**Kick-off: 300 kg welding positioner**

Pipe shops and small fabricators want a welding positioner: a tilting table with a hole through its middle, which centres round work and turns it by motor under the torch. Buyers run the machine themselves and pay for its repairs, so wearing parts must be standard sizes and come out with ordinary tools. We plan 300 a year. It is a middle-priced product, and cost counts for more than finish.

- **Work:** up to 300 kg, at any tilt from level to upright, with its centre of gravity up to 100 mm out from the working face and 50 mm off the turning axis.
- **Holding:** self-centring from 20 mm bar to DN 250 pipe (273 mm), by one person without loose tools. DN 100 pipe (114.3 mm) must pass right through.
- **Turning:** 0.2 to 2.5 rpm, both ways, without end.
- **Tilting:** a few times a shift, loaded, by one person. It must stay put when released or when the power fails. Any hand force for this stays under 120 N.
- **Welding current:** 300 A back from the turning work to the welder's M10 lug, without harm to the bearings.
- **Size:** within 850 x 850 mm of floor, including all that swings. Working face at most 650 mm high with the table level. At most 140 kg.
- **Site:** indoors, with spatter and grinding dust. 230 V single phase. M12 floor anchors are available, but it must stand by itself when empty.
- **Control:** speed setting, foot pedal, timed runs and a start signal to the welder. An emergency stop within reach of the controls, and another for someone at the far side of the work.

We are a general machine builder with welding, sheet metal, machining, gear cutting and painting in house. Outside we can call on foundries, forges, moulders, heat treaters, plating shops, cable and electronics assemblers, and the usual bearing and drive dealers.

## Design

## What 300 kg asks of each axis

The working face lies 135 mm from the tilt axis, which leaves room for bearings, table and chuck.

- **Tilt, upright:** 300 x 9.81 x (0.135 + 0.100) = 692 N m. With about 28 for the head itself, I design for 720 N m. Work 50 mm off the turning axis peaks at 735 N m shortly before upright, 2% more; the right plate and the tilt teeth must be worked out for that.
- **Turn:** 300 x 9.81 x 0.05 = 147 N m, so 150 N m.
- **Tipping:** upright, the load hangs 85 mm beyond the feet: 2,943 x 0.085 = 250 N m. The machine's own weight gives about 1,177 x 0.15 = 177 N m. The anchors are needed under load, not when empty.

The tilt axis is 433 mm up. Level, the motor then hangs 104 mm off the floor. Upright, the jaws clear it by 94 mm when wound fully out.

## Choices that set the layout

| Question | Chosen | Why the others lose |
|---|---|---|
| Support | Two side plates, 426 mm apart inside | One arm also takes 2,943 x 0.213 = 627 N m of side bending |
| Side plates | 5 mm, edges folded out to 24 mm | Flat 10 mm plate has about half the sideways stiffness for 1.7 times the steel |
| Turning drive | Beside the spindle | On the axis, it closes the hole |
| Tilting | Hand crank, worm box and 6:1 gears | A 1 m bar needs 720 N. A worm box straight on the pivot sees 720 N m and needs about 580 N. A motor adds cost for a few moves a shift |
| Holding | Flat scroll chuck with a fixed lever | Loose clamps don't centre. A solid iron disc, 400 x 100 mm, weighs about 90 kg |

## A hole through the bearings

The clear bore is 140 mm. With 10 mm of spindle wall, that leads to 160 x 220 x 32 taper roller bearings. Upright, the upper one carries 2,943 x 248 / 70 = 10.4 kN, so the hole sets their size, not the load. Their cones face outward, which spreads the support. A slit ring nut sets them, and two screws lock it on its thread, whatever the preload.

## Slow turning without a brake

2,000 rpm down to 2.5 is 800:1: worm stages of 5 and 40 in one bought reducer, then 20 and 80 teeth of module 3. The reducer's 60 N m gives about 230 N m at the table, against 150. A 300 W motor could give 1.43 x 800 x 0.5 = 570 N m, so the drive's current is limited to 1.3 A, or 350 N m. The work needs only about a quarter of the motor's torque, which keeps it cool at low speed. The slow worm holds the table.

Motor and reducer hang beside the bore. Two dowels locate the floor plate that carries them: one in a reamed hole, the other in a slot that points at it, so their spacing can't jam the plate.

## Tilting by hand

A sector of a 120-tooth wheel, fixed to the head, meets a 20-tooth pinion on a 50:1 worm box.

- **Box torque:** 720 / 6 / 0.97 = 124 N m, against 170.
- **Pinion teeth:** 124 / 0.03 = 4.1 kN, or 4,130 / (20 x 3 x 0.322) = 214 MPa at the root.
- **Crank:** 124 / 50 / 0.35 / 0.071 = 100 N, taking the worm at 35%. Ninety degrees takes 75 turns.

A 20 mm pin in the sector's arc slot stops the head at both ends. A lever on the same pin clamps the sector against play.

The head swings in spherical plain bearings, since welded frames never line up exactly. Only the right plate carries the tilting torque. Cranking at 300 N against a stop puts 300 x 0.071 x 300 x 0.35 / 0.105 = 21 kN on the stop, so that plate is S355. It also puts 300 x 0.071 x 50 x 0.35 = 373 N m on the worm box, rated 170; if that breaks, the work falls. So the handwheel must slip on its hub at 120 x 0.071 = 8.5 N m. The crank then puts only 8.5 x 300 x 0.35 / 0.105 = 8.5 kN on the stop, and upright work leaning on it 720 / 0.105 = 6.9 kN more; S355 stays until that plate's thickness is settled. The slip must be checked under full load: with the worm below 124 / (50 x 8.5) = 29% it comes too soon, and above 170 / (50 x 8.5) = 40% too late for the box.

## Jaws that lock themselves

The scroll moves three jaws 12.7 mm a turn, from 4.8 to 310 mm across the tips. Its spiral rises less than one degree, so it doesn't unwind. The lever reaches 304 mm. The jaws run on tongues 8 mm thick. With the jaws far out and upright work, these see about 200 MPa, an estimate still to be tested; hence ductile iron.

## Current, wires and stops

A sprung copper shoe rubs under the table. A braid joins it to a fixed M10 stud, so a pull on the welder's cable can't lift the shoe. The return belongs on this stud: clamped to the frame, it would pass through the bearings.

No wire runs to the turning table. The motor lead hangs in a loop from the left plate. The control box stands on that plate, with one stop on its outer wall, about 205 mm from the start button. The other is low on the right plate and faces forward. Each breaks the drive's mains with one contact and drops the relays with the other.

## What each piece is made of

| Pieces | Material | Process and what it asks |
|---|---|---|
| Head | Cast iron | Sand cast, open below over one core; draft; bearing seats ground in one holding |
| Chuck body | Ductile iron | Sand cast, turned, guides milled |
| Side plates | S235 left, S355 right | Laser, two outward folds; the right one's pilots bored |
| Feet | S235 tube | Sawn, slots milled |
| Floor plate, lever, stop bracket | S235 | Laser; plate also milled, bracket folded |
| Spindle; table | S355; S235 | Turned; spindle seats ground |
| Ring nut, centring ring, trunnions, housings, caps, stop pin and bush | C45 | Turned |
| Spindle gear, sector | C45 | Hobbed; sector teeth hardened |
| Pinions and their shafts | 42CrMo4 | Turned; pinions hobbed |
| Scroll, jaws | 42CrMo4 | Milled, hardened, ground |
| Cross rods; box standoffs | C45; 11SMnPb30 | Sawn, tapped |
| Box case and cover | DC01, 2 mm | Laser, folded |
| Brush holder, shoe, spring | Phenolic laminate, copper, stainless 304 | Sawn; turned; coiled |
| Relay board | FR4 | Etched, populated |

At 300 a year the two castings repay their patterns; the rest needs no special tooling beyond drilling jigs. Bearings, motor, reducer, worm box, handwheel, drive, timer and switches are bought.

## Building and repairing it

1. Fit trunnions, bearings, spindle, gear and nut in the head. Close the floor, then add drive, sector and brush.
2. Weld each plate to its foot. Fit the housings. The left frame takes the cross rods, then the control box; the right one takes the stop bush and worm box.
3. Slide both frames onto the trunnions and screw the rods to the right one. Add caps, stop pin and tilt pinion.
4. Wind the jaws into the chuck as stamped: 1, 2, 3. Screw on table and chuck.

The chuck comes off with three screws. Motor and reducer unbolt without opening the spindle bearings. The worm box is screwed on from inside its plate, partly behind the sector, so tilt pinion and stop pin come out first and the propped head is swung aside.

## Check against the brief

- **300 kg at any tilt:** missed with the jaws alone. Upright work above about 150 kg, or with much overhang, needs a tail support, or clamps on the bare table with the chuck taken off. The table has eight M12 holes for them, 133 mm out, which clear the copper shoe's track by 3 mm. Four bought strap clamps, packed with the machine, hold work up to 240 mm across: at 60 N m a stud pulls 60 / (0.2 x 0.012) = 25 kN, half of it on the work, so 4 x 12.5 x 0.15 = 7.5 kN of grip stands against 2.9 kN of weight. But solid steel that wide, with its centre of gravity 100 mm out, weighs only 0.0452 x 0.2 x 7,850 = 71 kg. Work near 300 kg is wider, so unless its foot is narrow it needs a plate of its own on the same holes. The buyer must make that plate, and it counts towards the 300 kg. Clamps and chuck screws also need loose tools, which the brief rules out. Would you accept that plate and those tools? Plain round work seldom needs clamps: solid 273 mm bar, 200 mm long so that its centre of gravity lies 100 mm out, weighs 0.0585 x 0.2 x 7,850 = 92 kg. Axes and frame are sized for 720 N m, to be tested. At that load the right plate twists and the tilt teeth bear on one edge, near their static limit. A broken tooth drops the work, so that plate must be stiffened until they bear across their width; its thickness has to be worked out. Shaft and worm box give too, so the teeth must be checked with marking paste at 735 N m.
- **50 mm off axis:** missed with the jaws alone. The drive has 230 N m. At about 1 kN a jaw, a dry 168 mm pipe holds only 3 x 1,000 x 0.2 x 0.084 = 50 N m, so such work must be clamped to the table too. At the clamps, about 100 mm out, its 147 N m adds 1.5 kN to the weight: 4.4 kN, against 7.5. A counterweight would come on top of the 300 kg.
- **Grip range:** met, 4.8 to 310 mm, with the lever fixed in place.
- **DN 100 through:** met, 140 mm clear. Long pipe needs the table near upright, to miss the floor and the cross rods.
- **Speed:** 2.5 rpm met, endless both ways; 0.2 rpm to be tested.
- **Tilting:** 0 to 90 degrees met. About 100 N at the crank and self-locking, both to be tested. Protection of the worm box from a hard pull is missed until the handwheel slips; its friction faces and spring have to be worked out.
- **300 A:** to be tested. The shoe's 28 mm contact face carries 300 / 6.2 = 48 A/cm2.
- **Floor space:** met, about 760 x 755 mm with its sweep.
- **Face height:** met, 568 mm, or 577 mm over the jaws' guides.
- **Mass:** about 120 kg, an estimate to be weighed.
- **Standing empty:** to be tested. Loaded and tilted, it must be anchored.
- **Supply and controls:** met for 230 V, speed knob, pedal, timer and welder signal. The pedal is a bought foot switch with a closing contact and a plug for the box's pedal socket, packed with the machine.
- **Stops:** placed at the controls and at the far side, but missed for height. Their buttons sit about 200 and 110 mm off the floor, and ISO 13850 asks for 600 to 1,700 mm. Both must go up on posts, clear of the swing.
- **Dust:** missed for the tilt teeth and the scroll; to be tested for the control box. Metal dust on 230 V terminals can start a fire, and tight seams alone leave gaps of 0.2 mm. So the cover presses a 2 mm foam rubber strip to 1 mm on the case's edges, and polyurethane sealant closes the case's folded seams and the edges of the panel parts; vapour from silicone could spoil the relay and switch contacts. A knife frees a panel part that has to be changed, and the new one must be sealed in again. The greased tilt teeth and the scroll lie open to dust and spatter, which wear them; covers have to be worked out.
- **Repairs:** met for motor, reducer and worm box, which are standard sizes. The bearings are too, but need a press or puller. Missed for jaws, scroll, gears and copper shoe, which must come from us as spares. Would you accept that, and a press or puller for the bearings?
- **Cost:** not costed; the parts and hours must be priced before release.

At the current limit the reducer sees about 90 N m against its 60, and the turning pinion's key about 200 MPa. Both are for short peaks only, but nothing yet guards against a long stall: the drive needs a lower current limit or a timed cut-out, whichever still starts the full load.

The stiffer right plate, the slipping handwheel, the raised stops, the stall protection and the dust covers aren't in the model that follows. All hold up its release, and so do your answers on the buyer's plate, loose tools and spares.

design.py (build123d, millimetres) builds the pieces and their assembly, and ends with product, the parts list, where each made piece names the folder of its shop programs. Its other words: bodies: what moves as one, the first standing still; joins: how the copies of a body hold; joints: a tree, each at 0 in the pose drawn; stops: copies that meet at the end of a range; couples: gears, screws, belts and cables; springs: their two ends; cables: drawn only; order: each copy with the way it comes from, and how far; show: about six seconds of the product at work; stands: false if it is held, hung or bolted down; mounted: what a wall, door or bench holds; comes_out: pulls right out; carries: the load of its use; yearly: how many are made in a year; spec: the ratings, loads, sizes and flows of such a product; turn: leaves its place by turning; drives: what moves each axis; tools: tool points with their payload; unit: two parts of one bought reducer or screw; tolerances: datums, sizes and fits that matter, by piece. Part 1 of 3:

FILE: design.py
"""Bench welding positioner, 300 kg: a through-bore table with a lever chuck, turned by a motor and tilted by hand."""
from math import acos, atan2, cos, degrees, hypot, pi, radians, sin, sqrt, tan

from build123d import *


# ---------------------------------------------------------------- axes and pose
AXIS_Z = 433  # tilt axis above the floor
FACE = 135  # chuck face from the tilt axis
TILT = 50  # from level
TILT_RANGE = 90
TURN = 16  # first jaw from the horizontal
BORE = 140

# ---------------------------------------------------------------- threads and shop sizes
PITCH = {3: 0.5, 4: 0.7, 5: 0.8, 6: 1, 8: 1.25, 10: 1.5, 12: 1.75}
TAP_DRILL = {3: 2.5, 4: 3.3, 5: 4.2, 6: 5, 8: 6.8, 10: 8.5}
CLEARANCE = {3: 3.4, 4: 4.5, 5: 5.5, 6: 6.6, 8: 9, 10: 11}
COUNTERBORE = {8: 14.5, 10: 18}
COUNTERSINK = 2.24  # ISO 10642 head over thread diameter
CLINCH_HOLE = {3: 4.2, 4: 5.4}
SLIP = 0.03  # taken off a shaft that slides into its bore
RUN = 0.06  # taken off a shaft that runs
WIDE_RUN = 0.15  # the same, from 200 across
TIGHT = 0.04  # added to a small shaft that is pressed in
DRAFT = 1.5

# ---------------------------------------------------------------- frame
FOOT, FOOT_WALL, FOOT_CORNER = 40, 3, 4
FOOT_X, FOOT_FRONT = 230, -150
FOOT_LENGTH = 520
ANCHOR_SLOT, ANCHOR_IN = (24, 14), 19  # for M12 anchor bolts
PLATE_X, PLATE_T, PLATE_BEND, PLATE_FLANGE = 213, 5, 5, 24
PLATE_LEAN, PLATE_NOSE = 21, 45
PLATE_FRONT, PLATE_REAR = -56, 140  # folded edges, square to the lean, from the tilt axis
PLATE_FRONT_TOP, PLATE_REAR_TOP = -8, 3
ROD_D, ROD_THREAD = 12, 18
RODS = [(150, 70), (245, 112)]
PLATE_CLIP = (130, 318)  # cable clip's screw
PILOT_ROOM = 0.3  # added to a laser-cut hole that takes a pilot

# ---------------------------------------------------------------- trunnions
HEAD_X = 182
COLLAR_D, COLLAR_L = 54, 15
SPIGOT_D, SPIGOT_L = 25, 24
PIVOT_BEARING, PIVOT_OUTER_W, PIVOT_BALL = (25, 42, 20), 16, 35.5  # ISO 12240-1 GE25: it aligns itself between the welded frames
PIVOT_JOURNAL, PIVOT_SEAT, PIVOT_SHOULDER = PIVOT_BEARING[0] - 0.02, PIVOT_BEARING[1] - 0.02, 32  # slides into the inner ring; outer ring pressed, N7
HOUSING_D, HOUSING_T, HOUSING_PILOT, HOUSING_PILOT_L, HOUSING_BORE = 84, 13, 54, 12, 38
HOUSING_PCD = 70
HOUSING_X = PLATE_X + PLATE_T
PIVOT_X = HOUSING_X + HOUSING_T - PIVOT_BEARING[2]
CAP_D, CAP_T, CAP_STEP = 56, 3, 0.5
TRUNNION_END, TRUNNION_THREAD = PIVOT_X + PIVOT_BEARING[2] - 0.5 - HEAD_X, 20

# ---------------------------------------------------------------- head; heights from the tilt axis
HEAD_Y, HEAD_CORNER, HEAD_TOP, HEAD_RIM = 133, 10, 55, -42
HEAD_WALL, HEAD_DECK, HEAD_DRAFT = 6.5, 8, 1
NECK_D, NECK_TOP = 240, 69
BOSS_D, BOSS_BOTTOM, BOSS_WEB, BOSS_DRAFT = 240, -11, 70, 3
PAD_X, PAD_Y = 152, 42  # thick ends that take the trunnions
CORNER_BOSS = 26
FLOOR_T = 8
FLOOR_SCREWS = [(sx * x, sy * y) for x, y in ((169, 120), (167, 15)) for sx in (1, -1) for sy in (1, -1)]
FLOOR_DOWELS, FLOOR_DOWEL = [(-167, 0), (167, 0)], 6
FLOOR_SLOT = (10, FLOOR_DOWEL + 0.1)  # takes the second dowel and points at the first, which is the nearer to the pinion
FLOOR_THREAD = 14
FLOOR_CLIP = (-140, -16)  # cable clip's screw

# ---------------------------------------------------------------- spindle, all
MAIN_BEARING = (160, 220, 32)  # ISO 355 T4DB160
CONE_W, CUP_W = 30, 25
CONE_SEAT, CUP_SEAT, GEAR_SEAT = MAIN_BEARING[0] + 0.03, MAIN_BEARING[1] - 0.04, MAIN_BEARING[0] - 0.1  # m5, N7 and a keyed slip fit
UPPER_CONE, LOWER_CONE = 57, -13  # back faces
UPPER_CUP, LOWER_CUP = UPPER_CONE - MAIN_BEARING[2], LOWER_CONE + MAIN_BEARING[2]
CUP_SHOULDER, CONE_SHOULDER = 206, 174
FLANGE_D, FLANGE_BOTTOM, FLANGE_TOP, FLANGE_PCD = 206, 60, 75, 186
SPINDLE_END, SPINDLE_THREAD, SPINDLE_PITCH, SPINDLE_RELIEF = -48, 158, 2, (154.6, 4)
NUT_D, NUT_TOP, NUT_PCD, NUT_PIN = 180, -35, 169, 5
NUT_LIP, NUT_SLIT, NUT_ROOT = 6, 1, 50  # two slits leave lips that screws draw against the thread; the felt runs on the lips
UPPER_FELT, LOWER_FELT = (FLANGE_D - 2, MAIN_BEARING[1], 7), (NUT_D - 2, 188, 6)  # free sizes: each is squeezed 1 mm
TABLE_D, TABLE_BOTTOM, TABLE_TOP, TABLE_SEAT = 380, 71, 91, 80
TABLE_RINGS = (290, 340)
CLAMP_D, CLAMP_PCD = 12, 266  # threaded holes for work clamps, inside the copper shoe's track

# ---------------------------------------------------------------- turning drive, all
MODULE, GEAR_TEETH, PINION_TEETH, BACKLASH = 3, 80, 20, 0.12
GEAR_TOP, GEAR_BOTTOM = -15, -40
PINION_W, PINION_BORE = 27, 18
PINION_ANGLE, CENTRES = 145, MODULE * (GEAR_TEETH + PINION_TEETH) / 2
GEAR_KEY, GEAR_KEY_Z = (8, 7, 18, 4), -24  # DIN 6885: width, height, length, depth in the shaft
PINION_KEY, PINION_KEY_Z = (6, 6, 25, 3.5), 18.7
HUB_KEY, HUB_KEY_Z = (6, 6, 50, 3.5), -39
KEY_ROOM = 0.3
SHAFT_COLLAR, SHAFT_THREAD = (26, 6), 16
REDUCER_T, REDUCER_HUB, REDUCER_PILOT = 72, 78, 60  # size 40 worm reducer
HATCH_D, HATCH_STEP = 70, (76, 2)  # lets the pinion through; a ring centres the reducer in it
REDUCER_HOLES = [(x, y) for x in (-35, 35) for y in (-35, 55)]
SLOW_CENTRES, FAST_CENTRES, FAST_X = 40, 25, 96
SLOW_RATIO, FAST_RATIO = 40, 5
MOTOR_D, MOTOR_L, MOTOR_FLANGE, MOTOR_PCD, MOTOR_DROP = 88, 190, 90, 104, 53
MOTOR_RPM = 2000

# ---------------------------------------------------------------- tilting drive, all
# A worm wheel needs a throat, which the hob doesn't cut: the worm runs in a bought box, and the sector has spur teeth
TILT_TORQUE = 720  # N m: the head, and 300 kg with its centre of gravity 100 off the chuck face, upright
SECTOR_TEETH, TILT_TEETH = 120, 20
TILT_MESH, STOP_ANGLE = -53, -47  # pinion and stop pin lie on these rays from the tilt axis
TILT_CENTRES = MODULE * (SECTOR_TEETH + TILT_TEETH) / 2
TILT_PINION_W, TILT_BORE, TILT_THREAD = 30, 25, 20
TILT_BOSS_D, TILT_PINION_L = 50, 55  # a boss on the pinion's inner side takes the long key
TILT_KEY, TILT_HUB_KEY = (8, 7, 50, 4), (8, 7, 70, 4)
WORM_BOX_T, WORM_BOX_HUB, WORM_BOX_PILOT, WORM_BOX_PCD, WORM_BOX_THREAD = 106, 112, 80, 95, 14  # size 63 worm reducer
WORM_BOX_L, WORM_BOX_H, WORM_BOX_W, WORM_BOX_FLANGE, WORM_BOX_RIM = 144, 174, 103, 110, 8
WORM_CENTRES, WORM_RATIO = 63, 50
WHEEL_SEAT, WHEEL_SEAT_D, WHEEL_HUB, WORM_THREAD = 90, 19, 40, 16
WHEEL_KEY = (6, 6, 32, 3.5)
HANDWHEEL_D = 160
SECTOR_T, SECTOR_HUB, SECTOR_PCD = 20, 54, 76
SECTOR_SPAN, SECTOR_RUN_OUT = (-50, -14), 0.75  # first and last tooth, counted from the x axis; each edge runs out in the floor of the gap beyond
SECTOR_DOWEL, SECTOR_SEAT, SECTOR_THREAD = 8, 9, 18
SECTOR_GAP = PLATE_X - HEAD_X - SECTOR_T
TILT_COLLAR = (32, SECTOR_GAP + PLATE_T - (WORM_BOX_HUB - WORM_BOX_T) / 2 - 1)  # the pinion stands 1 beyond the sector
STOP_R, STOP_D, STOP_HEAD, STOP_PCD = 105, 20, (36, 8), 52
STOP_FLANGE, STOP_BOSS = 70, (32, 20)  # the boss passes through the plate
STOP_KEY_Z, STOP_SHANK, STOP_RELIEF, STOP_END = 3, 17, (9.4, 3), 42
LOCK_D, LOCK_COLLAR, LOCK_L, LOCK_THREAD = 12, (28, 3), 80, 25
LOCK_SET, LOCK_SWING = 10, 200.5  # clamped, and from there to the worm box

# ---------------------------------------------------------------- chuck; heights from its face
CHUCK_D, CHUCK_BORE, CHUCK_PCD, CHUCK_BACK = 400, 170, 221, -46
CHUCK_HUB, CHUCK_WEB, CHUCK_RIM, CHUCK_RECESS, CHUCK_SEAT = 250, -10, -24, 382, -11
GUIDE_H, GUIDE_TOP, GUIDE_BASE = 9, 48, 66
GUIDE_BLEND = 8
SLOT_W, SLOT_FLOOR = 22, -15.5
TONGUE_W, TONGUE_TOP, TONGUE_BOTTOM = 15, 4, -4
OILER_R, OILER_D = 150, 8
JAW_R, JAW_NOSE, JAW_BEVEL, JAW_PLAY = 87, 10, 7, 0.1
JAW_STEPS = [(34, 82), (110, 47), (184, 16)]  # length from the tip, height
JAW_TOOTH, JAW_ROOT, JAW_FILLET = -15, -9.6, 3.5
JAW_TRAVEL = (2.4 - JAW_R, 155 - JAW_R)  # grips 5 to 310
SCROLL_D, SCROLL_TOP, SCROLL_BACK = 380, -10.1, -26
SCROLL_PITCH, RIB_W, RIB_START, RIB_ARCS, RIB_PLAY = 12.7, 6, 130, 27, 0.3
TOOTH_CONVEX, TOOTH_CONCAVE = 125, 190  # flank radii that suit the whole spiral
RING_GROOVE, RING_SLOT, RING_T, RING_W = 246, 1.85, 1.55, 7.6  # light single-turn circlip for a 250 shaft
LEVER_W, LEVER_T, LEVER_ROOT, LEVER_TIP = 30, 8, 133, 304

# ---------------------------------------------------------------- welding return, all
BRUSH_FLAT, BRUSH_Y, BRUSH_X = 129, -154, 30  # the shoe lies left of the middle, the fixed stud as far right
HOLDER_W, HOLDER_L, HOLDER_H, HOLDER_Z, HOLDER_SCREW, HOLDER_THREAD = 124, 40, 30, 8, 50, 13
SHOE_D, SHOE_T, STEM_D, STEM_END, STUD_L = 30, 12, 16, -2, 26
BRAID_D, LUG_T, LUG_L = 10, 3, 40  # 50 mm2
SPRING_D, SPRING_WIRE, SPRING_FREE = 26, 2, 38
SHOE_NECK, SHOE_GIVE = 21, 4
SPRING_L = TABLE_BOTTOM - SHOE_T - HOLDER_Z - HOLDER_H

# ---------------------------------------------------------------- control box; from its right, front, lower corner
BOX_AT, BOX_W, BOX_L, BOX_H = (-259, -39, 119), 125, 293, 230
SHEET, SHEET_BEND, SEAM, LIP, VISOR, GASKET = 2, 1.5, 0.2, 20, 10, 1
BOX_MID, BOX_COLUMN = -BOX_W / 2, 35
TOP_ROW, SECOND_ROW, KNOB_Z, TIMER_Z, TIMER_HOLE = 199, 154, 100, 38, 45
TOGGLES = [(BOX_MID + BOX_COLUMN, TOP_ROW), *((BOX_MID + k * BOX_COLUMN, SECOND_ROW) for k in (-1, 0, 1))]
LAMP_AT, START_AT = (BOX_MID - BOX_COLUMN, TOP_ROW), (BOX_MID, TOP_ROW)
DIAL_TICKS, DIAL_SWEEP, DIAL_R = 11, 270, (16, 21)
HANDLE_Y, HANDLE_SPAN, HANDLE_L, HANDLE_W, HANDLE_H, HANDLE_FOOT = 150, 132, 158, 25, 38, 8
TOP_SCREWS = [(-12, 24), (-12, BOX_L - 24)]
SIDE_SCREWS = [(y, z) for y in (12, BOX_L - 12) for z in (25, BOX_H - 25)]
STANDOFFS, STANDOFF_D, STANDOFF_THREAD = [(120, 167), (120, 94), (200, 94)], 12, 13
STANDOFF_L = -BOX_AT[0] - HOUSING_X
GLAND_AT, INLET_AT, EARTH_AT = (-30, 116), (-85, 45), (-90, 105)  # rear wall
COVER_EARTH_AT = (235, 180)  # left wall
SOCKETS = [(-30, 82), (-30, 52), (-30, 22)]  # motor, pedal, welder
INLET_HOLE, INLET_SCREW = (28, 48), 20  # IEC C14 with fuse drawer
DRIVE_AT, DRIVE_HOLES = (185, 167), [(y, z) for y in (-42, 42) for z in (-32, 32)]
SUPPLY_AT, SUPPLY_HOLES = (76, 135), [(-20, 0), (20, 0)]
BOARD_AT, BOARD, BOARD_POST = (165, 45), (130, 72, 1.6), 8
BOARD_HOLES = [(x, y) for x in (-60, 60) for y in (-31, 31)]
BOARD_PLUGS = {"pedal": (-47, 29), "linkage": (-36, 29), "mode": (-22, 29), "timer": (-6, 29), "start": (8, 29), "stop": (19, 29),
               "lamp": (30, 29), "supply": (41, 29), "run": (0, -28), "welder": (-34, -28)}
PLUG_PITCH = {"PH": 2, "XH": 2.5, "VH": 3.96}  # JST series
PLUG_KINDS = {"lamp": ("PH", 2), "start": ("PH", 3), "linkage": ("PH", 4), "pedal": ("XH", 2), "supply": ("XH", 3), "timer": ("XH", 4), "mode": ("XH", 5),
              "stop": ("VH", 2), "welder": ("VH", 3), "run": ("VH", 4)}  # series and ways: each lead mates with its own header only
PLUG_WIRE = {"PH": 1.4, "XH": 1.8, "VH": 1.8}  # over the insulation, to suit the crimp contacts

BOX_STOP_AT, BOX_STOP_D, BOX_STOP_DEPTH = (BOX_L / 2, 80), 16, 20  # on the box's left wall, which faces away from the work
BOX_STOP_DISC, BOX_STOP_TAB, BOX_STOP_PITCH = (60, 0.5), 7, 8
STATION_AT, STATION_RISE = (137, 96), 10  # the button faces the front, and this far upward
STATION_W, STATION_H, STATION_OUT, STATION_SCREW, STATION_GLAND = 68, 53, 58, 24, 18
BRACKET_FOOT, BRACKET_HOLES = 40, [(28, -20), (28, 20)]
TIE_X, TIE_W, TIE_T = 150, 4.8, 1.2

STANDING = (Align.CENTER, Align.CENTER, Align.MIN)
HANGING = (Align.CENTER, Align.CENTER, Align.MAX)


# ================================================================ sketches and cutters
def polar(r, angle):
    return r * cos(radians(angle)), r * sin(radians(angle))


def circle_of(diameter, count, start=0):
    return [polar(diameter / 2, start + 360 * k / count) for k in range(count)]


def about(centre, places):
    return [(centre[0] + u, centre[1] + v) for u, v in places]


def chamfered(section):
    """The corners (radius, z) of a half section; a third number chamfers that corner."""
    points = []
    for before, corner, after in zip(section[-1:] + section, section, section[1:] + section[:1]):
        if len(corner) == 2:
            points.append(corner)
            continue
        for other in (before, after):
            share = corner[2] / hypot(other[0] - corner[0], other[1] - corner[1])
            points.append((corner[0] + (other[0] - corner[0]) * share, corner[1] + (other[1] - corner[1]) * share))
    return points


def outline(points, plane=Plane.XY):
    with BuildSketch(plane) as sketch:
        with BuildLine():
            Polyline(*points, close=True)
        make_face()
    return sketch.sketch


def half_section(section):
    return outline(chamfered(section), Plane.XZ)


def make_turned(section):
    with BuildPart() as piece:
        revolve(half_section(section), Axis.Z)
    return piece.part


def make_ring(bore, outside, height):
    with BuildPart() as ring:
        with BuildSketch():
            Circle(outside / 2)
            Circle(bore / 2, mode=Mode.SUBTRACT)
        extrude(amount=height)
    return ring.part


def drilled_depth(d, thread):
    return thread + 3 * PITCH[d]


def tapped(d, thread):
    """A blind tapped hole, down from the origin."""
    core, depth = TAP_DRILL[d] / 2, drilled_depth(d, thread)
    return make_turned([(0, 0), (d / 2, 0), (d / 2, -thread), (core, -thread), (core, -depth), (0, -depth)])


def key_outline(key, plane):
    with BuildSketch(plane) as sketch:
        SlotOverall(key[2], key[0], rotation=90)
    return sketch.sketch


def key_plane(key, shaft_d, z):
    """The floor of a keyseat on the +x side of a shaft."""
    return Plane.YZ.offset(shaft_d / 2 - key[3]).shift_origin((shaft_d / 2 - key[3], 0, z))


def keyway_top(key, shaft_d):
    return shaft_d / 2 - key[3] + key[1] + KEY_ROOM


def keyway(key, shaft_d):
    return outline([(0, -key[0] / 2), (keyway_top(key, shaft_d), -key[0] / 2), (keyway_top(key, shaft_d), key[0] / 2), (0, key[0] / 2)])


def tooth_gap(module, teeth):
    """The gap that follows a 20 degree involute tooth standing on the x axis."""
    pitch_r, pressure = module * teeth / 2, radians(20)
    base, root, tip = pitch_r * cos(pressure), pitch_r - 1.25 * module, pitch_r + 1.1 * module
    start = max(base, root)

    def half(r):
        roll = acos(min(base / r, 1))
        return degrees(pi / 2 / teeth + BACKLASH / 2 / pitch_r + tan(roll) - roll - tan(pressure) + pressure)

    radii = [start + (tip - start) * (k / 5) ** 1.5 for k in range(6)]
    flanks = [[polar(r, 180 / teeth + side * half(r)) for r in radii] for side in (-1, 1)]
    feet = [polar(root, 180 / teeth + side * half(start)) for side in (-1, 1)]
    with BuildSketch() as gap:
        with BuildLine():
            for flank, foot in zip(flanks, feet):
                Spline(*flank)
                if start > root:
                    Line(foot, flank[0])
            Line(*feet)
            Line(flanks[0][-1], flanks[1][-1])
        make_face()
    return gap.sketch


# ================================================================ frame
ANCHOR_Y = (ANCHOR_IN, FOOT_LENGTH - ANCHOR_IN)


def make_foot():
    with BuildPart() as foot:
        with BuildSketch(Plane.XZ):
            with Locations((0, FOOT / 2)):
                RectangleRounded(FOOT, FOOT, FOOT_CORNER)
                RectangleRounded(FOOT - 2 * FOOT_WALL, FOOT - 2 * FOOT_WALL, FOOT_CORNER - FOOT_WALL, mode=Mode.SUBTRACT)
        extrude(amount=-FOOT_LENGTH)
        extrude(outline([(0, 0), (FOOT_LENGTH, 0), (FOOT_LENGTH - FOOT, FOOT), (FOOT, FOOT)], Plane.YZ), FOOT, both=True, mode=Mode.INTERSECT)
        with BuildSketch():
            with Locations([(0, y) for y in ANCHOR_Y]):
                SlotOverall(*ANCHOR_SLOT, rotation=90)
        extrude(amount=FOOT_WALL, mode=Mode.SUBTRACT)
    return foot.part


def leaning(across, along):
    """A point of a side plate, measured square to and along its folded edges."""
    return tuple(Vector(across, along).rotate(Axis.Z, PLATE_LEAN))[:2]


def on_foot(across):
    """How far down a folded edge meets the foot."""
    return (FOOT - AXIS_Z - across * sin(radians(PLATE_LEAN))) / cos(radians(PLATE_LEAN))


def touching(point, radius, side):
    """Where a line from a point touches a circle about the origin."""
    return polar(radius, degrees(atan2(point[1], point[0]) + side * acos(radius / hypot(*point))))


HOUSING_HOLES = circle_of(HOUSING_PCD, 4, 45)
ROD_HOLES = [(y, z - AXIS_Z) for y, z in RODS]
TILT_PINION_AT, STOP_HOLE = polar(TILT_CENTRES, TILT_MESH), polar(STOP_R, STOP_ANGLE)
WORM_BOX_HOLES, STOP_SCREWS = circle_of(WORM_BOX_PCD, 4, 45), circle_of(STOP_PCD, 4, 45)
WORM_BOX_SCREWS = about(TILT_PINION_AT, [leaning(*place) for place in WORM_BOX_HOLES])
BUSH_SCREWS = about(STOP_HOLE, [leaning(*place) for place in STOP_SCREWS])
ON_BRACKET = Pos(STATION_AT[0], STATION_AT[1] - AXIS_Z) * Rot(0, 0, 180 - STATION_RISE)
BRACKET_SCREWS = [tuple((ON_BRACKET * Pos(place)).position)[:2] for place in BRACKET_HOLES]
BOX_HOLES = [(BOX_AT[1] + y, BOX_AT[2] + z - AXIS_Z) for y, z in STANDOFFS]
CLIP_HOLE = (PLATE_CLIP[0], PLATE_CLIP[1] - AXIS_Z)


def make_side_plate(side, holes):
    """A plate with both long edges folded outward; the origin is the tilt axis on its inner face."""
    fold = PLATE_BEND + PLATE_T
    front, rear = PLATE_FRONT + fold, PLATE_REAR - fold
    front_top, rear_top = leaning(front, PLATE_FRONT_TOP), leaning(rear, PLATE_REAR_TOP)
    edges = ((PLATE_FRONT, 1, on_foot(PLATE_FRONT), PLATE_FRONT_TOP), (PLATE_REAR, -1, on_foot(rear), PLATE_REAR_TOP))
    with BuildPart() as plate:
        with BuildSketch():
            with BuildLine():
                nose = ThreePointArc(touching(rear_top, PLATE_NOSE, 1), polar(PLATE_NOSE, 135), touching(front_top, PLATE_NOSE, -1))
                Polyline(nose @ 1, front_top, leaning(front, on_foot(PLATE_FRONT)), leaning(front + fold, on_foot(front + fold)),
                         leaning(rear, on_foot(rear)), rear_top, nose @ 0)
            make_face()
            for d, places in [(CLEARANCE[6], HOUSING_HOLES + ROD_HOLES), *holes]:
                with Locations(places):
                    Circle(d / 2, mode=Mode.SUBTRACT)
        extrude(amount=side * PLATE_T)
        for across, inward, bottom, top in edges:
            with BuildSketch(Plane(leaning(across, top), x_dir=leaning(1, 0), z_dir=leaning(0, -1))):
                with Locations((inward * fold, side * fold)):
                    Circle(fold)
                    Circle(PLATE_BEND, mode=Mode.SUBTRACT)
                with Locations((inward * fold / 2, side * fold / 2)):
                    Rectangle(fold, fold, mode=Mode.INTERSECT)
                with Locations((inward * PLATE_T / 2, side * (fold + PLATE_FLANGE) / 2)):
                    Rectangle(PLATE_T, PLATE_FLANGE - fold)
            extrude(amount=top - bottom)
        tips = plate.edges().filter_by(lambda e: abs(e.length - PLATE_T) < 0.01 and abs(e.center().Z) > PLATE_FLANGE - 0.01 and e.center().Y > -100)
        fillet(tips, fold)
    return plate.part


def make_left_side_plate():
    return make_side_plate(-1, [(HOUSING_PILOT + PILOT_ROOM, [(0, 0)]), (CLEARANCE[6], BOX_HOLES), (5, [CLIP_HOLE])])


def make_right_side_plate():  # its two bored pilots set the centres of sector and pinion
    return make_side_plate(1, [(HOUSING_PILOT, [(0, 0)]), (WORM_BOX_PILOT, [TILT_PINION_AT]), (STOP_BOSS[0] + PILOT_ROOM, [STOP_HOLE]),
                               (CLEARANCE[8], WORM_BOX_SCREWS + BUSH_SCREWS), (CLEARANCE[6], BRACKET_SCREWS)])


def make_cross_rod():
    with BuildPart() as rod:
        Cylinder(ROD_D / 2, 2 * PLATE_X)
        with Locations(Pos(0, 0, PLATE_X), Pos(0, 0, -PLATE_X) * Rot(180, 0, 0)):
            add(tapped(6, ROD_THREAD), mode=Mode.SUBTRACT)
    return rod.part


# ================================================================ trunnions
PIVOT_STEP = (PIVOT_BEARING[2] - PIVOT_OUTER_W) / 2
PIVOT_FLOOR, PILOT_R = PIVOT_X + PIVOT_STEP - HOUSING_X, (HOUSING_PILOT - RUN) / 2
HOUSING_SECTION = [(HOUSING_BORE / 2, -HOUSING_PILOT_L, 0.5), (PILOT_R, -HOUSING_PILOT_L, 1), (PILOT_R, 0), (HOUSING_D / 2, 0, 0.5),
                   (HOUSING_D / 2, HOUSING_T, 1), (PIVOT_SEAT / 2, HOUSING_T, 0.5), (PIVOT_SEAT / 2, PIVOT_FLOOR), (HOUSING_BORE / 2, PIVOT_FLOOR)]
TRUNNION_SECTION = [(0, -SPIGOT_L), ((SPIGOT_D + TIGHT) / 2, -SPIGOT_L, 1), ((SPIGOT_D + TIGHT) / 2, 0), ((COLLAR_D - RUN) / 2, 0, 0.5),
                    ((COLLAR_D - RUN) / 2, COLLAR_L, 1), (PIVOT_SHOULDER / 2, COLLAR_L), (PIVOT_SHOULDER / 2, PIVOT_X - HEAD_X, 0.5),
                    (PIVOT_JOURNAL / 2, PIVOT_X - HEAD_X), (PIVOT_JOURNAL / 2, TRUNNION_END, 0.7), (0, TRUNNION_END)]
CAP_SECTION = [(CLEARANCE[10] / 2, 0), (PIVOT_SHOULDER / 2, 0), (PIVOT_SHOULDER / 2, CAP_STEP), (CAP_D / 2, CAP_STEP),
               (CAP_D / 2, CAP_STEP + CAP_T, 0.5), (CLEARANCE[10] / 2, CAP_STEP + CAP_T)]


def make_trunnion_housing():
    with BuildPart() as housing:
        revolve(half_section(HOUSING_SECTION), Axis.Z)
        with Locations(HOUSING_HOLES):
            Hole(6 / 2)
    return housing.part


def make_trunnion():
    with BuildPart() as trunnion:
        revolve(half_section(TRUNNION_SECTION), Axis.Z)
        with Locations((0, 0, TRUNNION_END)):
            add(tapped(10, TRUNNION_THREAD), mode=Mode.SUBTRACT)
    return trunnion.part


def make_trunnion_cap():
    return make_turned(CAP_SECTION)


# ================================================================ head
PINION_AT = polar(CENTRES, PINION_ANGLE)
SECTOR_HOLES, SECTOR_PIN = circle_of(SECTOR_PCD, 4, 45), (0, SECTOR_PCD / 2)  # the dowel stands where the pad runs into the deck
HOLDER_HOLES = [(x, HOLDER_Z + HOLDER_H / 2) for x in (-HOLDER_SCREW, HOLDER_SCREW)]
HEAD_STOCK = 3
HEAD_BORE = [(0, BOSS_BOTTOM), (CUP_SEAT / 2 + 1, BOSS_BOTTOM), (CUP_SEAT / 2, BOSS_BOTTOM + 1), (CUP_SEAT / 2, LOWER_CUP), (CUP_SHOULDER / 2, LOWER_CUP),
             (CUP_SHOULDER / 2, UPPER_CUP), (CUP_SEAT / 2, UPPER_CUP), (CUP_SEAT / 2, NECK_TOP - 1), (CUP_SEAT / 2 + 1, NECK_TOP), (0, NECK_TOP)]


def head_room(z, pocket=0):
    """The gear room at this height, or the left or right pocket beside the bearing boss."""
    shrink = (z - HEAD_RIM) * tan(radians(HEAD_DRAFT))
    x, y = HEAD_X - HEAD_WALL - shrink, HEAD_Y - HEAD_WALL - shrink
    with BuildSketch(Plane.XY.offset(z)) as room:
        Rectangle(2 * x, 2 * y)
        with GridLocations(2 * HEAD_X, 0, 2, 1):
            Rectangle(2 * (HEAD_X - PAD_X + shrink), 2 * (PAD_Y + shrink), mode=Mode.SUBTRACT)
        with GridLocations(2 * HEAD_X, 2 * HEAD_Y, 2, 2):
            Rectangle(2 * (CORNER_BOSS + shrink), 2 * (CORNER_BOSS + shrink), mode=Mode.SUBTRACT)
        if pocket:
            Circle(BOSS_D / 2 + (z - BOSS_BOTTOM) * tan(radians(BOSS_DRAFT)), mode=Mode.SUBTRACT)
            with Locations((pocket * (BOSS_WEB + shrink + HEAD_X), 0)):
                Rectangle(2 * HEAD_X, 2 * HEAD_Y, mode=Mode.INTERSECT)
        fillet(room.vertices(), 7)
    return room.sketch


def make_head_casting(stock=0):
    """The head as it comes from the sand, open below; stock lies on the rim, the neck and both ends."""
    bottom = HEAD_RIM - HEAD_STOCK
    with BuildPart() as casting:
        with BuildSketch(Plane.XY.offset(bottom)):
            RectangleRounded(2 * (HEAD_X + 1.5 * HEAD_STOCK), 2 * HEAD_Y, HEAD_CORNER)
        extrude(amount=HEAD_TOP - bottom, taper=HEAD_DRAFT)
        fillet(casting.edges().group_by(Axis.Z)[-1], 5)
        with Locations((0, 0, HEAD_TOP)):
            Cone(NECK_D / 2, NECK_D / 2 - (NECK_TOP + stock - HEAD_TOP) * tan(radians(DRAFT)), NECK_TOP + stock - HEAD_TOP, align=STANDING)
        fillet(casting.edges().filter_by(GeomType.CIRCLE).filter_by(lambda e: abs(e.radius - NECK_D / 2) < 0.01), 3)
        loft([head_room(z) for z in (bottom, BOSS_BOTTOM)], ruled=True, mode=Mode.SUBTRACT)
        for pocket in (-1, 1):
            loft([head_room(z, pocket) for z in (BOSS_BOTTOM, HEAD_TOP - HEAD_DECK)], ruled=True, mode=Mode.SUBTRACT)
        fillet(casting.edges().filter_by_position(Axis.Z, HEAD_TOP - HEAD_DECK - 0.01, HEAD_TOP - HEAD_DECK + 0.01), 3)
    return casting.part


def make_head():
    with BuildPart() as head:
        add(make_head_casting())
        with Locations((0, 0, HEAD_RIM)):
            Box(2 * HEAD_X, 4 * HEAD_Y, FACE, align=STANDING, mode=Mode.INTERSECT)
        revolve(half_section(HEAD_BORE), Axis.Z, mode=Mode.SUBTRACT)
        for end in (Plane.YZ.offset(HEAD_X), Plane.YZ.offset(-HEAD_X).reverse()):
            with Locations(end):
                CounterSinkHole(SPIGOT_D / 2, SPIGOT_D / 2 + 0.5, HEAD_X - PAD_X + 5, 90)
        with Locations(Plane.YZ.offset(HEAD_X)):
            with Locations(SECTOR_HOLES):
                add(tapped(10, SECTOR_THREAD), mode=Mode.SUBTRACT)
            with Locations(SECTOR_PIN):
                Hole(SECTOR_DOWEL / 2, 2 * SECTOR_DOWEL)
        with Locations([Pos(x, y, HEAD_RIM) * Rot(180, 0, 0) for x, y in FLOOR_SCREWS]):
            add(tapped(6, FLOOR_THREAD), mode=Mode.SUBTRACT)
        with Locations([(x, y, HEAD_RIM) for x, y in FLOOR_DOWELS]):
            Hole(FLOOR_DOWEL / 2, 2 * FLOOR_DOWEL)
        with BuildSketch(Plane.XY.offset(HOLDER_Z)):  # seat of the brush holder
            with Locations((0, -BRUSH_FLAT - 10)):
                SlotCenterToCenter(HOLDER_W + 4, 20)
        extrude(amount=HEAD_TOP, mode=Mode.SUBTRACT)
        with Locations(Plane.XZ.offset(BRUSH_FLAT)):
            with Locations(HOLDER_HOLES):
                add(tapped(6, HOLDER_THREAD), mode=Mode.SUBTRACT)
    return head.part


REDUCER_SCREWS = [(PINION_AT[0] + x, PINION_AT[1] + y) for x, y in REDUCER_HOLES]
FLOOR_EAR = 10  # round the reducer's outer screws


def make_floor_plate():
    with BuildPart() as floor:
        with BuildSketch() as plan:
            Rectangle(2 * HEAD_X, 2 * HEAD_Y)
            fillet(plan.vertices(), HEAD_CORNER)
            with Locations((PINION_AT[0], REDUCER_SCREWS[1][1] - 2 * FLOOR_EAR)):
                RectangleRounded(2 * (REDUCER_HOLES[2][0] + FLOOR_EAR), 6 * FLOOR_EAR, FLOOR_EAR)
            for d, places in ((LOWER_FELT[1], [(0, 0)]), (6, REDUCER_SCREWS), (FLOOR_DOWEL, FLOOR_DOWELS[:1]), (5, [FLOOR_CLIP])):
                with Locations(places):
                    Circle(d / 2, mode=Mode.SUBTRACT)
            with Locations(FLOOR_DOWELS[1]):
                SlotOverall(*FLOOR_SLOT, mode=Mode.SUBTRACT)
        extrude(amount=FLOOR_T)
        with Locations([Pos(x, y, 0) * Rot(180, 0, 0) for x, y in FLOOR_SCREWS]):
            CounterSinkHole(CLEARANCE[6] / 2, COUNTERSINK * 6 / 2, FLOOR_T, 90)
        with Locations(Pos(PINION_AT) * Rot(180, 0, 0)):
            CounterBoreHole(HATCH_D / 2, HATCH_STEP[0] / 2, HATCH_STEP[1], FLOOR_T)
    return floor.part


CENTRING_SECTION = [(REDUCER_PILOT / 2, 0, 0.5), (HATCH_STEP[0] / 2 - 0.25, 0), (HATCH_STEP[0] / 2 - 0.25, HATCH_STEP[1] - 0.1), ((HATCH_D - RUN) / 2, HATCH_STEP[1] - 0.1),
                    ((HATCH_D - RUN) / 2, FLOOR_T - 1, 0.7), (REDUCER_PILOT / 2, FLOOR_T - 1)]


def make_centring_ring():
    return make_turned(CENTRING_SECTION)


# ================================================================ spindle and table
SEAT_R, RELIEF_TOP = MAIN_BEARING[0] / 2, NUT_TOP + 3
SPINDLE_SECTION = [(BORE / 2, SPINDLE_END, 1), (SPINDLE_THREAD / 2, SPINDLE_END, 1.5), (SPINDLE_THREAD / 2, RELIEF_TOP - SPINDLE_RELIEF[1]),
                   (SPINDLE_RELIEF[0] / 2, RELIEF_TOP - SPINDLE_RELIEF[1]), (SPINDLE_RELIEF[0] / 2, RELIEF_TOP), (GEAR_SEAT / 2, RELIEF_TOP),
                   (GEAR_SEAT / 2, LOWER_CONE), (SEAT_R - SLIP / 2, LOWER_CONE), (SEAT_R - SLIP / 2, UPPER_CONE - CONE_W), (CONE_SEAT / 2, UPPER_CONE - CONE_W),
                   (CONE_SEAT / 2, UPPER_CONE), (CONE_SHOULDER / 2, UPPER_CONE),
                   (CONE_SHOULDER / 2, FLANGE_BOTTOM), ((FLANGE_D - WIDE_RUN) / 2, FLANGE_BOTTOM, 1), ((FLANGE_D - WIDE_RUN) / 2, FLANGE_TOP, 0.7), (BORE / 2, FLANGE_TOP, 1)]
NUT_SECTION = [(SPINDLE_THREAD / 2, SPINDLE_END), (NUT_D / 2, SPINDLE_END, 1), (NUT_D / 2, NUT_TOP, 0.5), (SPINDLE_THREAD / 2, NUT_TOP)]
GEAR_SECTION = [(SEAT_R, NUT_TOP, 0.5), (NUT_D / 2 + 1, NUT_TOP), (NUT_D / 2 + 1, GEAR_BOTTOM, 0.5), (MODULE * (GEAR_TEETH + 2) / 2, GEAR_BOTTOM, 1),
                (MODULE * (GEAR_TEETH + 2) / 2, GEAR_TOP, 1), (CONE_SHOULDER / 2, GEAR_TOP), (CONE_SHOULDER / 2, LOWER_CONE), (SEAT_R, LOWER_CONE, 1)]
TABLE_SECTION = [(BORE / 2, FLANGE_TOP, 1), (FLANGE_D / 2, FLANGE_TOP), (FLANGE_D / 2, TABLE_BOTTOM, 0.5), (TABLE_D / 2, TABLE_BOTTOM, 1), (TABLE_D / 2, TABLE_TOP, 1),
                 (CHUCK_HUB / 2, TABLE_TOP, 0.5), (CHUCK_HUB / 2, FACE + CHUCK_BACK), (BORE / 2, FACE + CHUCK_BACK, 1)]
FLANGE_HOLES, CHUCK_HOLES = circle_of(FLANGE_PCD, 6, 30), circle_of(CHUCK_PCD, 3, 60)
NUT_SCREWS, NUT_PINS = circle_of(NUT_PCD, 2, 90), circle_of(NUT_PCD, 2, 0)
RING_V = 0.5  # depth of the table's centring rings


def make_spindle():
    with BuildPart() as spindle:
        revolve(half_section(SPINDLE_SECTION), Axis.Z)
        extrude(key_outline(GEAR_KEY, key_plane(GEAR_KEY, 2 * SEAT_R, GEAR_KEY_Z)), GEAR_KEY[1], mode=Mode.SUBTRACT)
        with Locations(FLANGE_HOLES):
            Hole(8 / 2)
    return spindle.part


def make_ring_nut():
    with BuildPart() as nut:
        revolve(half_section(NUT_SECTION), Axis.Z)
        with BuildSketch(Plane.XY.offset(SPINDLE_END + NUT_LIP)):
            Rectangle(2 * NUT_D, 2 * NUT_D)
            Rectangle(2 * NUT_D, 2 * NUT_ROOT, mode=Mode.SUBTRACT)
        extrude(amount=NUT_SLIT, mode=Mode.SUBTRACT)
        with Locations(NUT_SCREWS):
            Hole(4 / 2)
        with Locations([Pos(x, y, SPINDLE_END) * FLIP for x, y in NUT_SCREWS]):
            CounterSinkHole(CLEARANCE[4] / 2, COUNTERSINK * 4 / 2, NUT_LIP, 90)
        with Locations([(x, y, SPINDLE_END) for x, y in NUT_PINS]):
            Hole(NUT_PIN / 2, NUT_PIN + 2)
    return nut.part


def make_spur_gear(section, teeth, key, bore):
    with BuildPart() as gear:
        revolve(half_section(section), Axis.Z)
        with BuildSketch():
            with PolarLocations(0, teeth):
                add(tooth_gap(MODULE, teeth))
            add(keyway(key, bore))
        extrude(amount=FACE, both=True, mode=Mode.SUBTRACT)
    return gear.part


def make_spindle_gear():
    return make_spur_gear(GEAR_SECTION, GEAR_TEETH, GEAR_KEY, 2 * SEAT_R)


def make_table():
    with BuildPart() as table:
        revolve(half_section(TABLE_SECTION), Axis.Z)
        for d in TABLE_RINGS:
            revolve(half_section([(d / 2 - RING_V, TABLE_TOP), (d / 2, TABLE_TOP - RING_V), (d / 2 + RING_V, TABLE_TOP)]), Axis.Z, mode=Mode.SUBTRACT)
        with Locations([(x, y, TABLE_TOP) for x, y in FLANGE_HOLES]):
            CounterBoreHole(CLEARANCE[8] / 2, COUNTERBORE[8] / 2, TABLE_TOP - TABLE_SEAT)
        with Locations([(x, y, TABLE_TOP) for x, y in CHUCK_HOLES]):
            Hole(10 / 2)
        with Locations([(x, y, TABLE_TOP) for x, y in circle_of(CLAMP_PCD, 8)]):
            Hole(CLAMP_D / 2)
    return table.part


# ================================================================ turning drive
def pinion_section(teeth, bore, width, boss_d=0, length=0):
    tip = MODULE * (teeth + 2) / 2
    boss = [(boss_d / 2, width), (boss_d / 2, length, 1)] if boss_d else []
    return [(bore / 2, 0, 0.7), (tip, 0, 1), (tip, width, 1), *boss, (bore / 2, length or width, 0.7)]

def shaft_section(bore, hub, collar, width):
    """The hollow output of a reducer lies below the collar, the pinion above it."""
    r, bottom, top = (bore - SLIP) / 2, 0.5 - hub, collar[1] + width - 0.5
    return [(0, bottom), (r, bottom, 1), (r, 0), (collar[0] / 2, 0, 0.5), (collar[0] / 2, collar[1], 0.5), (r, collar[1]), (r, top, 0.5), (0, top)]


def make_keyed_shaft(section, bore, keys, screw, thread):
    with BuildPart() as shaft:
        revolve(half_section(section), Axis.Z)
        for key, z in keys:
            extrude(key_outline(key, key_plane(key, bore, z)), key[1], mode=Mode.SUBTRACT)
        with Locations(Pos(0, 0, section[-1][1]), Pos(0, 0, section[0][1]) * Rot(180, 0, 0)):
            add(tapped(screw, thread), mode=Mode.SUBTRACT)
    return shaft.part


PINION_SECTION = pinion_section(PINION_TEETH, PINION_BORE, PINION_W)
SHAFT_SECTION, SHAFT_KEYS = shaft_section(PINION_BORE, REDUCER_HUB, SHAFT_COLLAR, PINION_W), [(PINION_KEY, PINION_KEY_Z), (HUB_KEY, HUB_KEY_Z)]


def make_pinion():
    return make_spur_gear(PINION_SECTION, PINION_TEETH, PINION_KEY, PINION_BORE)


def make_pinion_shaft():
    return make_keyed_shaft(SHAFT_SECTION, PINION_BORE, SHAFT_KEYS, 6, SHAFT_THREAD)


# The reducer's origin is the middle of its output; the slow worm lies along x, the fast one along z. Its gears are plain shapes
SLOW_WORM = Pos(0, SLOW_CENTRES, 0) * Rot(0, 90, 0)
FAST_WORM = Pos(FAST_X, SLOW_CENTRES + FAST_CENTRES, 0)
MOTOR_HOLES = circle_of(MOTOR_PCD, 4, 45)
OUTPUT_SECTION = [(9, -39), (15, -39), (15, -10), (31, -10), (31, 10), (15, 10), (15, 39), (9, 39)]
LINK_SECTION = [(0, -42), (8.5, -42), (8.5, FAST_X - 6), (16.5, FAST_X - 6), (16.5, FAST_X + 6), (8.5, FAST_X + 6), (8.5, FAST_X + 17), (0, FAST_X + 17)]
INPUT_SECTION = [(4.5, -48), (8, -48), (8, 28), (0, 28), (0, -28), (4.5, -28)]
ROTOR_SECTION = [(0, 8 - MOTOR_L), (6, 8 - MOTOR_L), (6, -170), (16, -170), (16, -148), (28, -148), (28, -28), (6, -28), (6, 2), (4.5, 2), (4.5, 23), (0, 23)]


def make_reducer_case():
    with BuildPart() as case:
        with BuildSketch():
            with Locations((0, 10)):
                RectangleRounded(94, 114, 12)
        extrude(amount=REDUCER_T / 2, both=True)
        with BuildSketch(Plane.XZ.offset(47)):
            RectangleRounded(50, 48, 5)
        extrude(amount=-8, mode=Mode.SUBTRACT)
        Cylinder((REDUCER_PILOT - RUN) / 2, REDUCER_HUB)
        with Locations(SLOW_WORM):
            with Locations((0, 0, 15)):
                Cylinder(28, 128)
        with BuildSketch(Plane.YZ.offset(FAST_X)):
            with Locations((SLOW_CENTRES + 5, 0)):
                RectangleRounded(80, 68, 10)
        extrude(amount=21, both=True)
        with Locations(FAST_WORM * Pos(0, 0, -MOTOR_DROP)):
            Cylinder(20, 25, align=STANDING)
        with BuildSketch(FAST_WORM * Pos(0, 0, -MOTOR_DROP)):
            RectangleRounded(MOTOR_FLANGE, MOTOR_FLANGE, 8)
            with Locations(MOTOR_HOLES):
                Circle(6 / 2, mode=Mode.SUBTRACT)
        extrude(amount=9)
        with Locations(REDUCER_HOLES):
            Hole(CLEARANCE[6] / 2)
        Cylinder(15.05, REDUCER_HUB, mode=Mode.SUBTRACT)
        Cylinder(33, 20.1, mode=Mode.SUBTRACT)
        with Locations(SLOW_WORM):
            with Locations((0, 0, (FAST_X - 25) / 2)):
                Cylinder(8.55, FAST_X + 59.1, mode=Mode.SUBTRACT)
            with Locations((0, 0, FAST_X)):
                Cylinder(18, 14, mode=Mode.SUBTRACT)
        with Locations(FAST_WORM * Pos(0, 0, 28.05)):
            Cylinder(8.05, 90, align=HANGING, mode=Mode.SUBTRACT)
    return case.part


def make_reducer_output():
    with BuildPart() as wheel:
        revolve(half_section(OUTPUT_SECTION), Axis.Z)
        extrude(keyway(HUB_KEY, PINION_BORE), REDUCER_HUB, both=True, mode=Mode.SUBTRACT)
    return wheel.part


def make_reducer_input():
    with BuildPart() as worm:
        revolve(half_section(INPUT_SECTION), Axis.Z)
        with Locations((4, 0, -38)):
            Box(4, 3, 20, mode=Mode.SUBTRACT)
    return worm.part


def make_motor_stator():
    with BuildPart() as stator:
        with BuildSketch():
            RectangleRounded(MOTOR_FLANGE, MOTOR_FLANGE, 8)
            with Locations(MOTOR_HOLES):
                Circle(CLEARANCE[6] / 2, mode=Mode.SUBTRACT)
        extrude(amount=-8)
        revolve(half_section([(0, 0), (0, -MOTOR_L), (MOTOR_D / 2, -MOTOR_L, 5), (MOTOR_D / 2, -150), (MOTOR_D / 2 - 1, -150), (MOTOR_D / 2 - 1, 0)]), Axis.Z)
        with Locations(Pos(0, 0, -165) * Rot(90, 0, 0)):  # brush caps
            Cylinder(9, MOTOR_D + 6)
        with Locations(Pos(0, 0, -165) * Rot(0, -90, 0)):  # cable gland
            Cylinder(8, MOTOR_D / 2 + 14, align=STANDING)
        with Locations((0, 0, -26)):
            Cylinder(29, 144.1, align=HANGING, mode=Mode.SUBTRACT)
        Cylinder(6.05, MOTOR_L - 7.9, align=HANGING, mode=Mode.SUBTRACT)
    return stator.part


def make_motor_rotor():
    with BuildPart() as rotor:
        revolve(half_section(ROTOR_SECTION), Axis.Z)
        with Locations((4, 0, 14)):
            Box(3.4, 3, 14)
    return rotor.part


# ================================================================ tilting drive
SECTOR_TIP, SECTOR_STEP = MODULE * (SECTOR_TEETH + 2) / 2, 360 / SECTOR_TEETH
TILT_RATIO = WORM_RATIO * SECTOR_TEETH / TILT_TEETH
TILT_PINION_SECTION = pinion_section(TILT_TEETH, TILT_BORE, TILT_PINION_W, TILT_BOSS_D, TILT_PINION_L)
TILT_SHAFT_SECTION = shaft_section(TILT_BORE, WORM_BOX_HUB, TILT_COLLAR, TILT_PINION_L)
TILT_KEYS = [(TILT_KEY, TILT_COLLAR[1] + TILT_PINION_L / 2 - 0.5), (TILT_HUB_KEY, -WORM_BOX_HUB / 2)]
STOP_SLOT = (STOP_ANGLE - TILT_RANGE, TILT_RANGE)
WORM_END, WHEEL_KEY_Z = WHEEL_SEAT + WHEEL_HUB - 0.5, WHEEL_SEAT + WHEEL_HUB / 2

# The stop pin is also the clamp: the lock lever draws its head against the sector, and the sector against the bush. Heights from the plate's inner face
SHANK_R, STOP_NECK = (STOP_D - RUN) / 2, -SECTOR_GAP - SECTOR_T
STOP_SECTION = [(0, STOP_NECK - STOP_HEAD[1]), (STOP_HEAD[0] / 2, STOP_NECK - STOP_HEAD[1], 1), (STOP_HEAD[0] / 2, STOP_NECK, 0.5), (SHANK_R, STOP_NECK),
                (SHANK_R, STOP_SHANK, 1), (STOP_RELIEF[0] / 2, STOP_SHANK), (STOP_RELIEF[0] / 2, STOP_SHANK + STOP_RELIEF[1]),
                (LOCK_D / 2, STOP_SHANK + STOP_RELIEF[1]), (LOCK_D / 2, STOP_END, 1.2), (0, STOP_END)]
BUSH_SECTION = [(STOP_D / 2, -SECTOR_GAP, 0.7), (STOP_FLANGE / 2, -SECTOR_GAP, 1), (STOP_FLANGE / 2, 0, 0.5), (STOP_BOSS[0] / 2, 0),
                (STOP_BOSS[0] / 2, STOP_BOSS[1], 1), (STOP_D / 2, STOP_BOSS[1], 0.5)]


def sector_outline():
    first, last = (polar(SECTOR_TIP, tooth * SECTOR_STEP + side * SECTOR_RUN_OUT) for tooth, side in zip(SECTOR_SPAN, (-1, 1)))
    with BuildSketch() as plan:
        with BuildLine():
            ThreePointArc(first, (0, -SECTOR_TIP), last)
            hub = ThreePointArc(touching(last, SECTOR_HUB, 1), (0, SECTOR_HUB), touching(first, SECTOR_HUB, -1))
            Line(last, hub @ 0)
            Line(hub @ 1, first)
        make_face()
    return plan.sketch


def stop_slot():
    """The slot whose ends meet the stop pin with the table level and upright."""
    spare = degrees(0.5 / STOP_R)
    with BuildSketch() as slot:
        with BuildLine(mode=Mode.PRIVATE) as path:
            CenterArc((0, 0), STOP_R, STOP_SLOT[0] + spare, STOP_SLOT[1] - 2 * spare)
        SlotArc(path.edge(), STOP_D + 1)
    return slot.sketch


def make_sector():
    with BuildPart() as sector:
        extrude(sector_outline(), SECTOR_T, dir=(0, 0, 1))
        with BuildSketch():
            with Locations([Rot(0, 0, tooth * SECTOR_STEP) for tooth in range(SECTOR_SPAN[0] - 1, SECTOR_SPAN[1] + 1)]):
                add(tooth_gap(MODULE, SECTOR_TEETH))
        extrude(amount=SECTOR_T, both=True, mode=Mode.SUBTRACT)
        extrude(stop_slot(), SECTOR_T, both=True, mode=Mode.SUBTRACT)
        Hole(COLLAR_D / 2)
        with Locations(SECTOR_PIN):
            Hole(SECTOR_DOWEL / 2)
        with Locations([(x, y, SECTOR_T) for x, y in SECTOR_HOLES]):
            CounterBoreHole(CLEARANCE[10] / 2, COUNTERBORE[10] / 2, SECTOR_T - SECTOR_SEAT)
    return sector.part


def make_tilt_pinion():
    return make_spur_gear(TILT_PINION_SECTION, TILT_TEETH, TILT_KEY, TILT_BORE)


def make_tilt_shaft():
    return make_keyed_shaft(TILT_SHAFT_SECTION, TILT_BORE, TILT_KEYS, 10, TILT_THREAD)


# The worm box's origin is the middle of its output; the worm lies along x, under the wheel. Its gears and bearings are plain shapes
BOX_WORM = Pos(0, -WORM_CENTRES, 0) * Rot(0, 90, 0)
WHEEL_SECTION = [(TILT_BORE / 2, -WORM_BOX_HUB / 2), (22.5, -WORM_BOX_HUB / 2), (22.5, -14), (49.5, -14), (49.5, 14), (22.5, 14), (22.5, WORM_BOX_HUB / 2), (TILT_BORE / 2, WORM_BOX_HUB / 2)]
WORM_SECTION = [(0, -64), (12.5, -64), (12.5, WHEEL_SEAT), ((WHEEL_SEAT_D - SLIP) / 2, WHEEL_SEAT), ((WHEEL_SEAT_D - SLIP) / 2, WORM_END, 0.7), (0, WORM_END)]


def make_worm_box():
    with BuildPart() as case:
        with BuildSketch() as plan:
            with Locations((0, (WORM_BOX_L - WORM_BOX_H) / 2)):
                RectangleRounded(WORM_BOX_L, WORM_BOX_H, 12)
        extrude(amount=WORM_BOX_W / 2, both=True)
        with BuildSketch(*(Plane.XY.offset(side * WORM_BOX_W / 2) for side in (-1, 1))):  # both sides are recessed inside a rim
            add(plan.sketch)
            offset(amount=-WORM_BOX_RIM)
        extrude(amount=16, both=True, mode=Mode.SUBTRACT)
        Cylinder(WORM_BOX_FLANGE / 2, WORM_BOX_T)
        Cylinder((WORM_BOX_PILOT - RUN) / 2, WORM_BOX_HUB)
        with Locations(BOX_WORM):
            Cylinder(24, WHEEL_SEAT - 2, align=STANDING)
            with Locations((0, 0, WORM_SECTION[0][1] - 0.05)):
                Cylinder(12.55, 2 * WHEEL_SEAT, align=STANDING, mode=Mode.SUBTRACT)
        with Locations([(0, y, 0) for y in (50, -85)]):  # spare fixing holes
            with GridLocations(100, 0, 2, 1):
                Cylinder(4.25, WORM_BOX_T, mode=Mode.SUBTRACT)
        Cylinder(22.55, WORM_BOX_HUB, mode=Mode.SUBTRACT)
        Cylinder(51.5, 28.1, mode=Mode.SUBTRACT)
        with Locations([(x, y, -WORM_BOX_T / 2) for x, y in WORM_BOX_HOLES]):
            Cylinder(8 / 2, WORM_BOX_THREAD, align=STANDING, mode=Mode.SUBTRACT)
    return case.part


def make_worm_wheel():
    with BuildPart() as wheel:
        revolve(half_section(WHEEL_SECTION), Axis.Z)
        extrude(keyway(TILT_HUB_KEY, TILT_BORE), WORM_BOX_HUB, both=True, mode=Mode.SUBTRACT)
    return wheel.part


def make_worm():
    with BuildPart() as worm:
        revolve(half_section(WORM_SECTION), Axis.Z)
        extrude(key_outline(WHEEL_KEY, key_plane(WHEEL_KEY, WHEEL_SEAT_D, WHEEL_KEY_Z)), WHEEL_KEY[1], mode=Mode.SUBTRACT)
        with Locations((0, 0, WORM_END)):
            add(tapped(6, WORM_THREAD), mode=Mode.SUBTRACT)
    return worm.part


def make_stop_pin():
    with BuildPart() as pin:
        revolve(half_section(STOP_SECTION), Axis.Z)
        extrude(key_outline(PINION_KEY, key_plane(PINION_KEY, STOP_D, STOP_KEY_Z)), PINION_KEY[1], mode=Mode.SUBTRACT)
    return pin.part


def make_stop_bush():
    with BuildPart() as bush:
        revolve(half_section(BUSH_SECTION), Axis.Z)
        extrude(keyway(PINION_KEY, STOP_D), STOP_BOSS[1], both=True, mode=Mode.SUBTRACT)
        with Locations(STOP_SCREWS):
            Hole(8 / 2)
    return bush.part


def make_lock_lever():
    """The origin is the face of the collar, which bears on the bush."""
    collar, height = LOCK_COLLAR[0] / 2, LOCK_COLLAR[1]
    with BuildPart() as lever:
        revolve(half_section([(LOCK_D / 2, 0), (collar, 0), (collar, height, 0.5), (10, height), (10, 15), (13, 15, 1), (13, 43, 3), (0, 43),
                              (0, LOCK_THREAD), (LOCK_D / 2, LOCK_THREAD)]), Axis.Z)
        with Locations(Pos(0, 0, 34) * Rot(0, 70, 0)):
            add(make_turned([(0, 0), (6, 0), (5, LOCK_L - 16), (8, LOCK_L - 8), (8, LOCK_L, 3), (0, LOCK_L)]))
    return lever.part


def make_handwheel():
    rim, rise = HANDWHEEL_D / 2 - 9, WHEEL_HUB - 2
    with BuildPart() as wheel:
        with BuildSketch(Plane.XZ):
            with Locations((rim, rise)):
                RectangleRounded(18, 20, 7)
        revolve(axis=Axis.Z)
        Cylinder(20, WHEEL_HUB, align=STANDING)
        for angle in (60, 180, 300):
            with Locations(Rot(0, 0, angle) * Pos(0, 0, rise / 2) * Rot(0, degrees(atan2(rim, rise / 2)), 0)):
                Cylinder(6, rim, align=STANDING)
        with Locations((-rim, 0, rise + 4)):
            add(make_turned([(0, 0), (5, 0), (5, 14), (9, 20), (11, 62), (9, 72), (0, 74)]))
        Cylinder(WHEEL_SEAT_D / 2, 3 * WHEEL_HUB, mode=Mode.SUBTRACT)
        extrude(keyway(WHEEL_KEY, WHEEL_SEAT_D), WHEEL_HUB, both=True, mode=Mode.SUBTRACT)
    return wheel.part


# ================================================================ chuck
HUB_R, RING_TOP = (CHUCK_HUB - WIDE_RUN) / 2, SCROLL_BACK - 0.1
RING_BOTTOM = RING_TOP - RING_SLOT
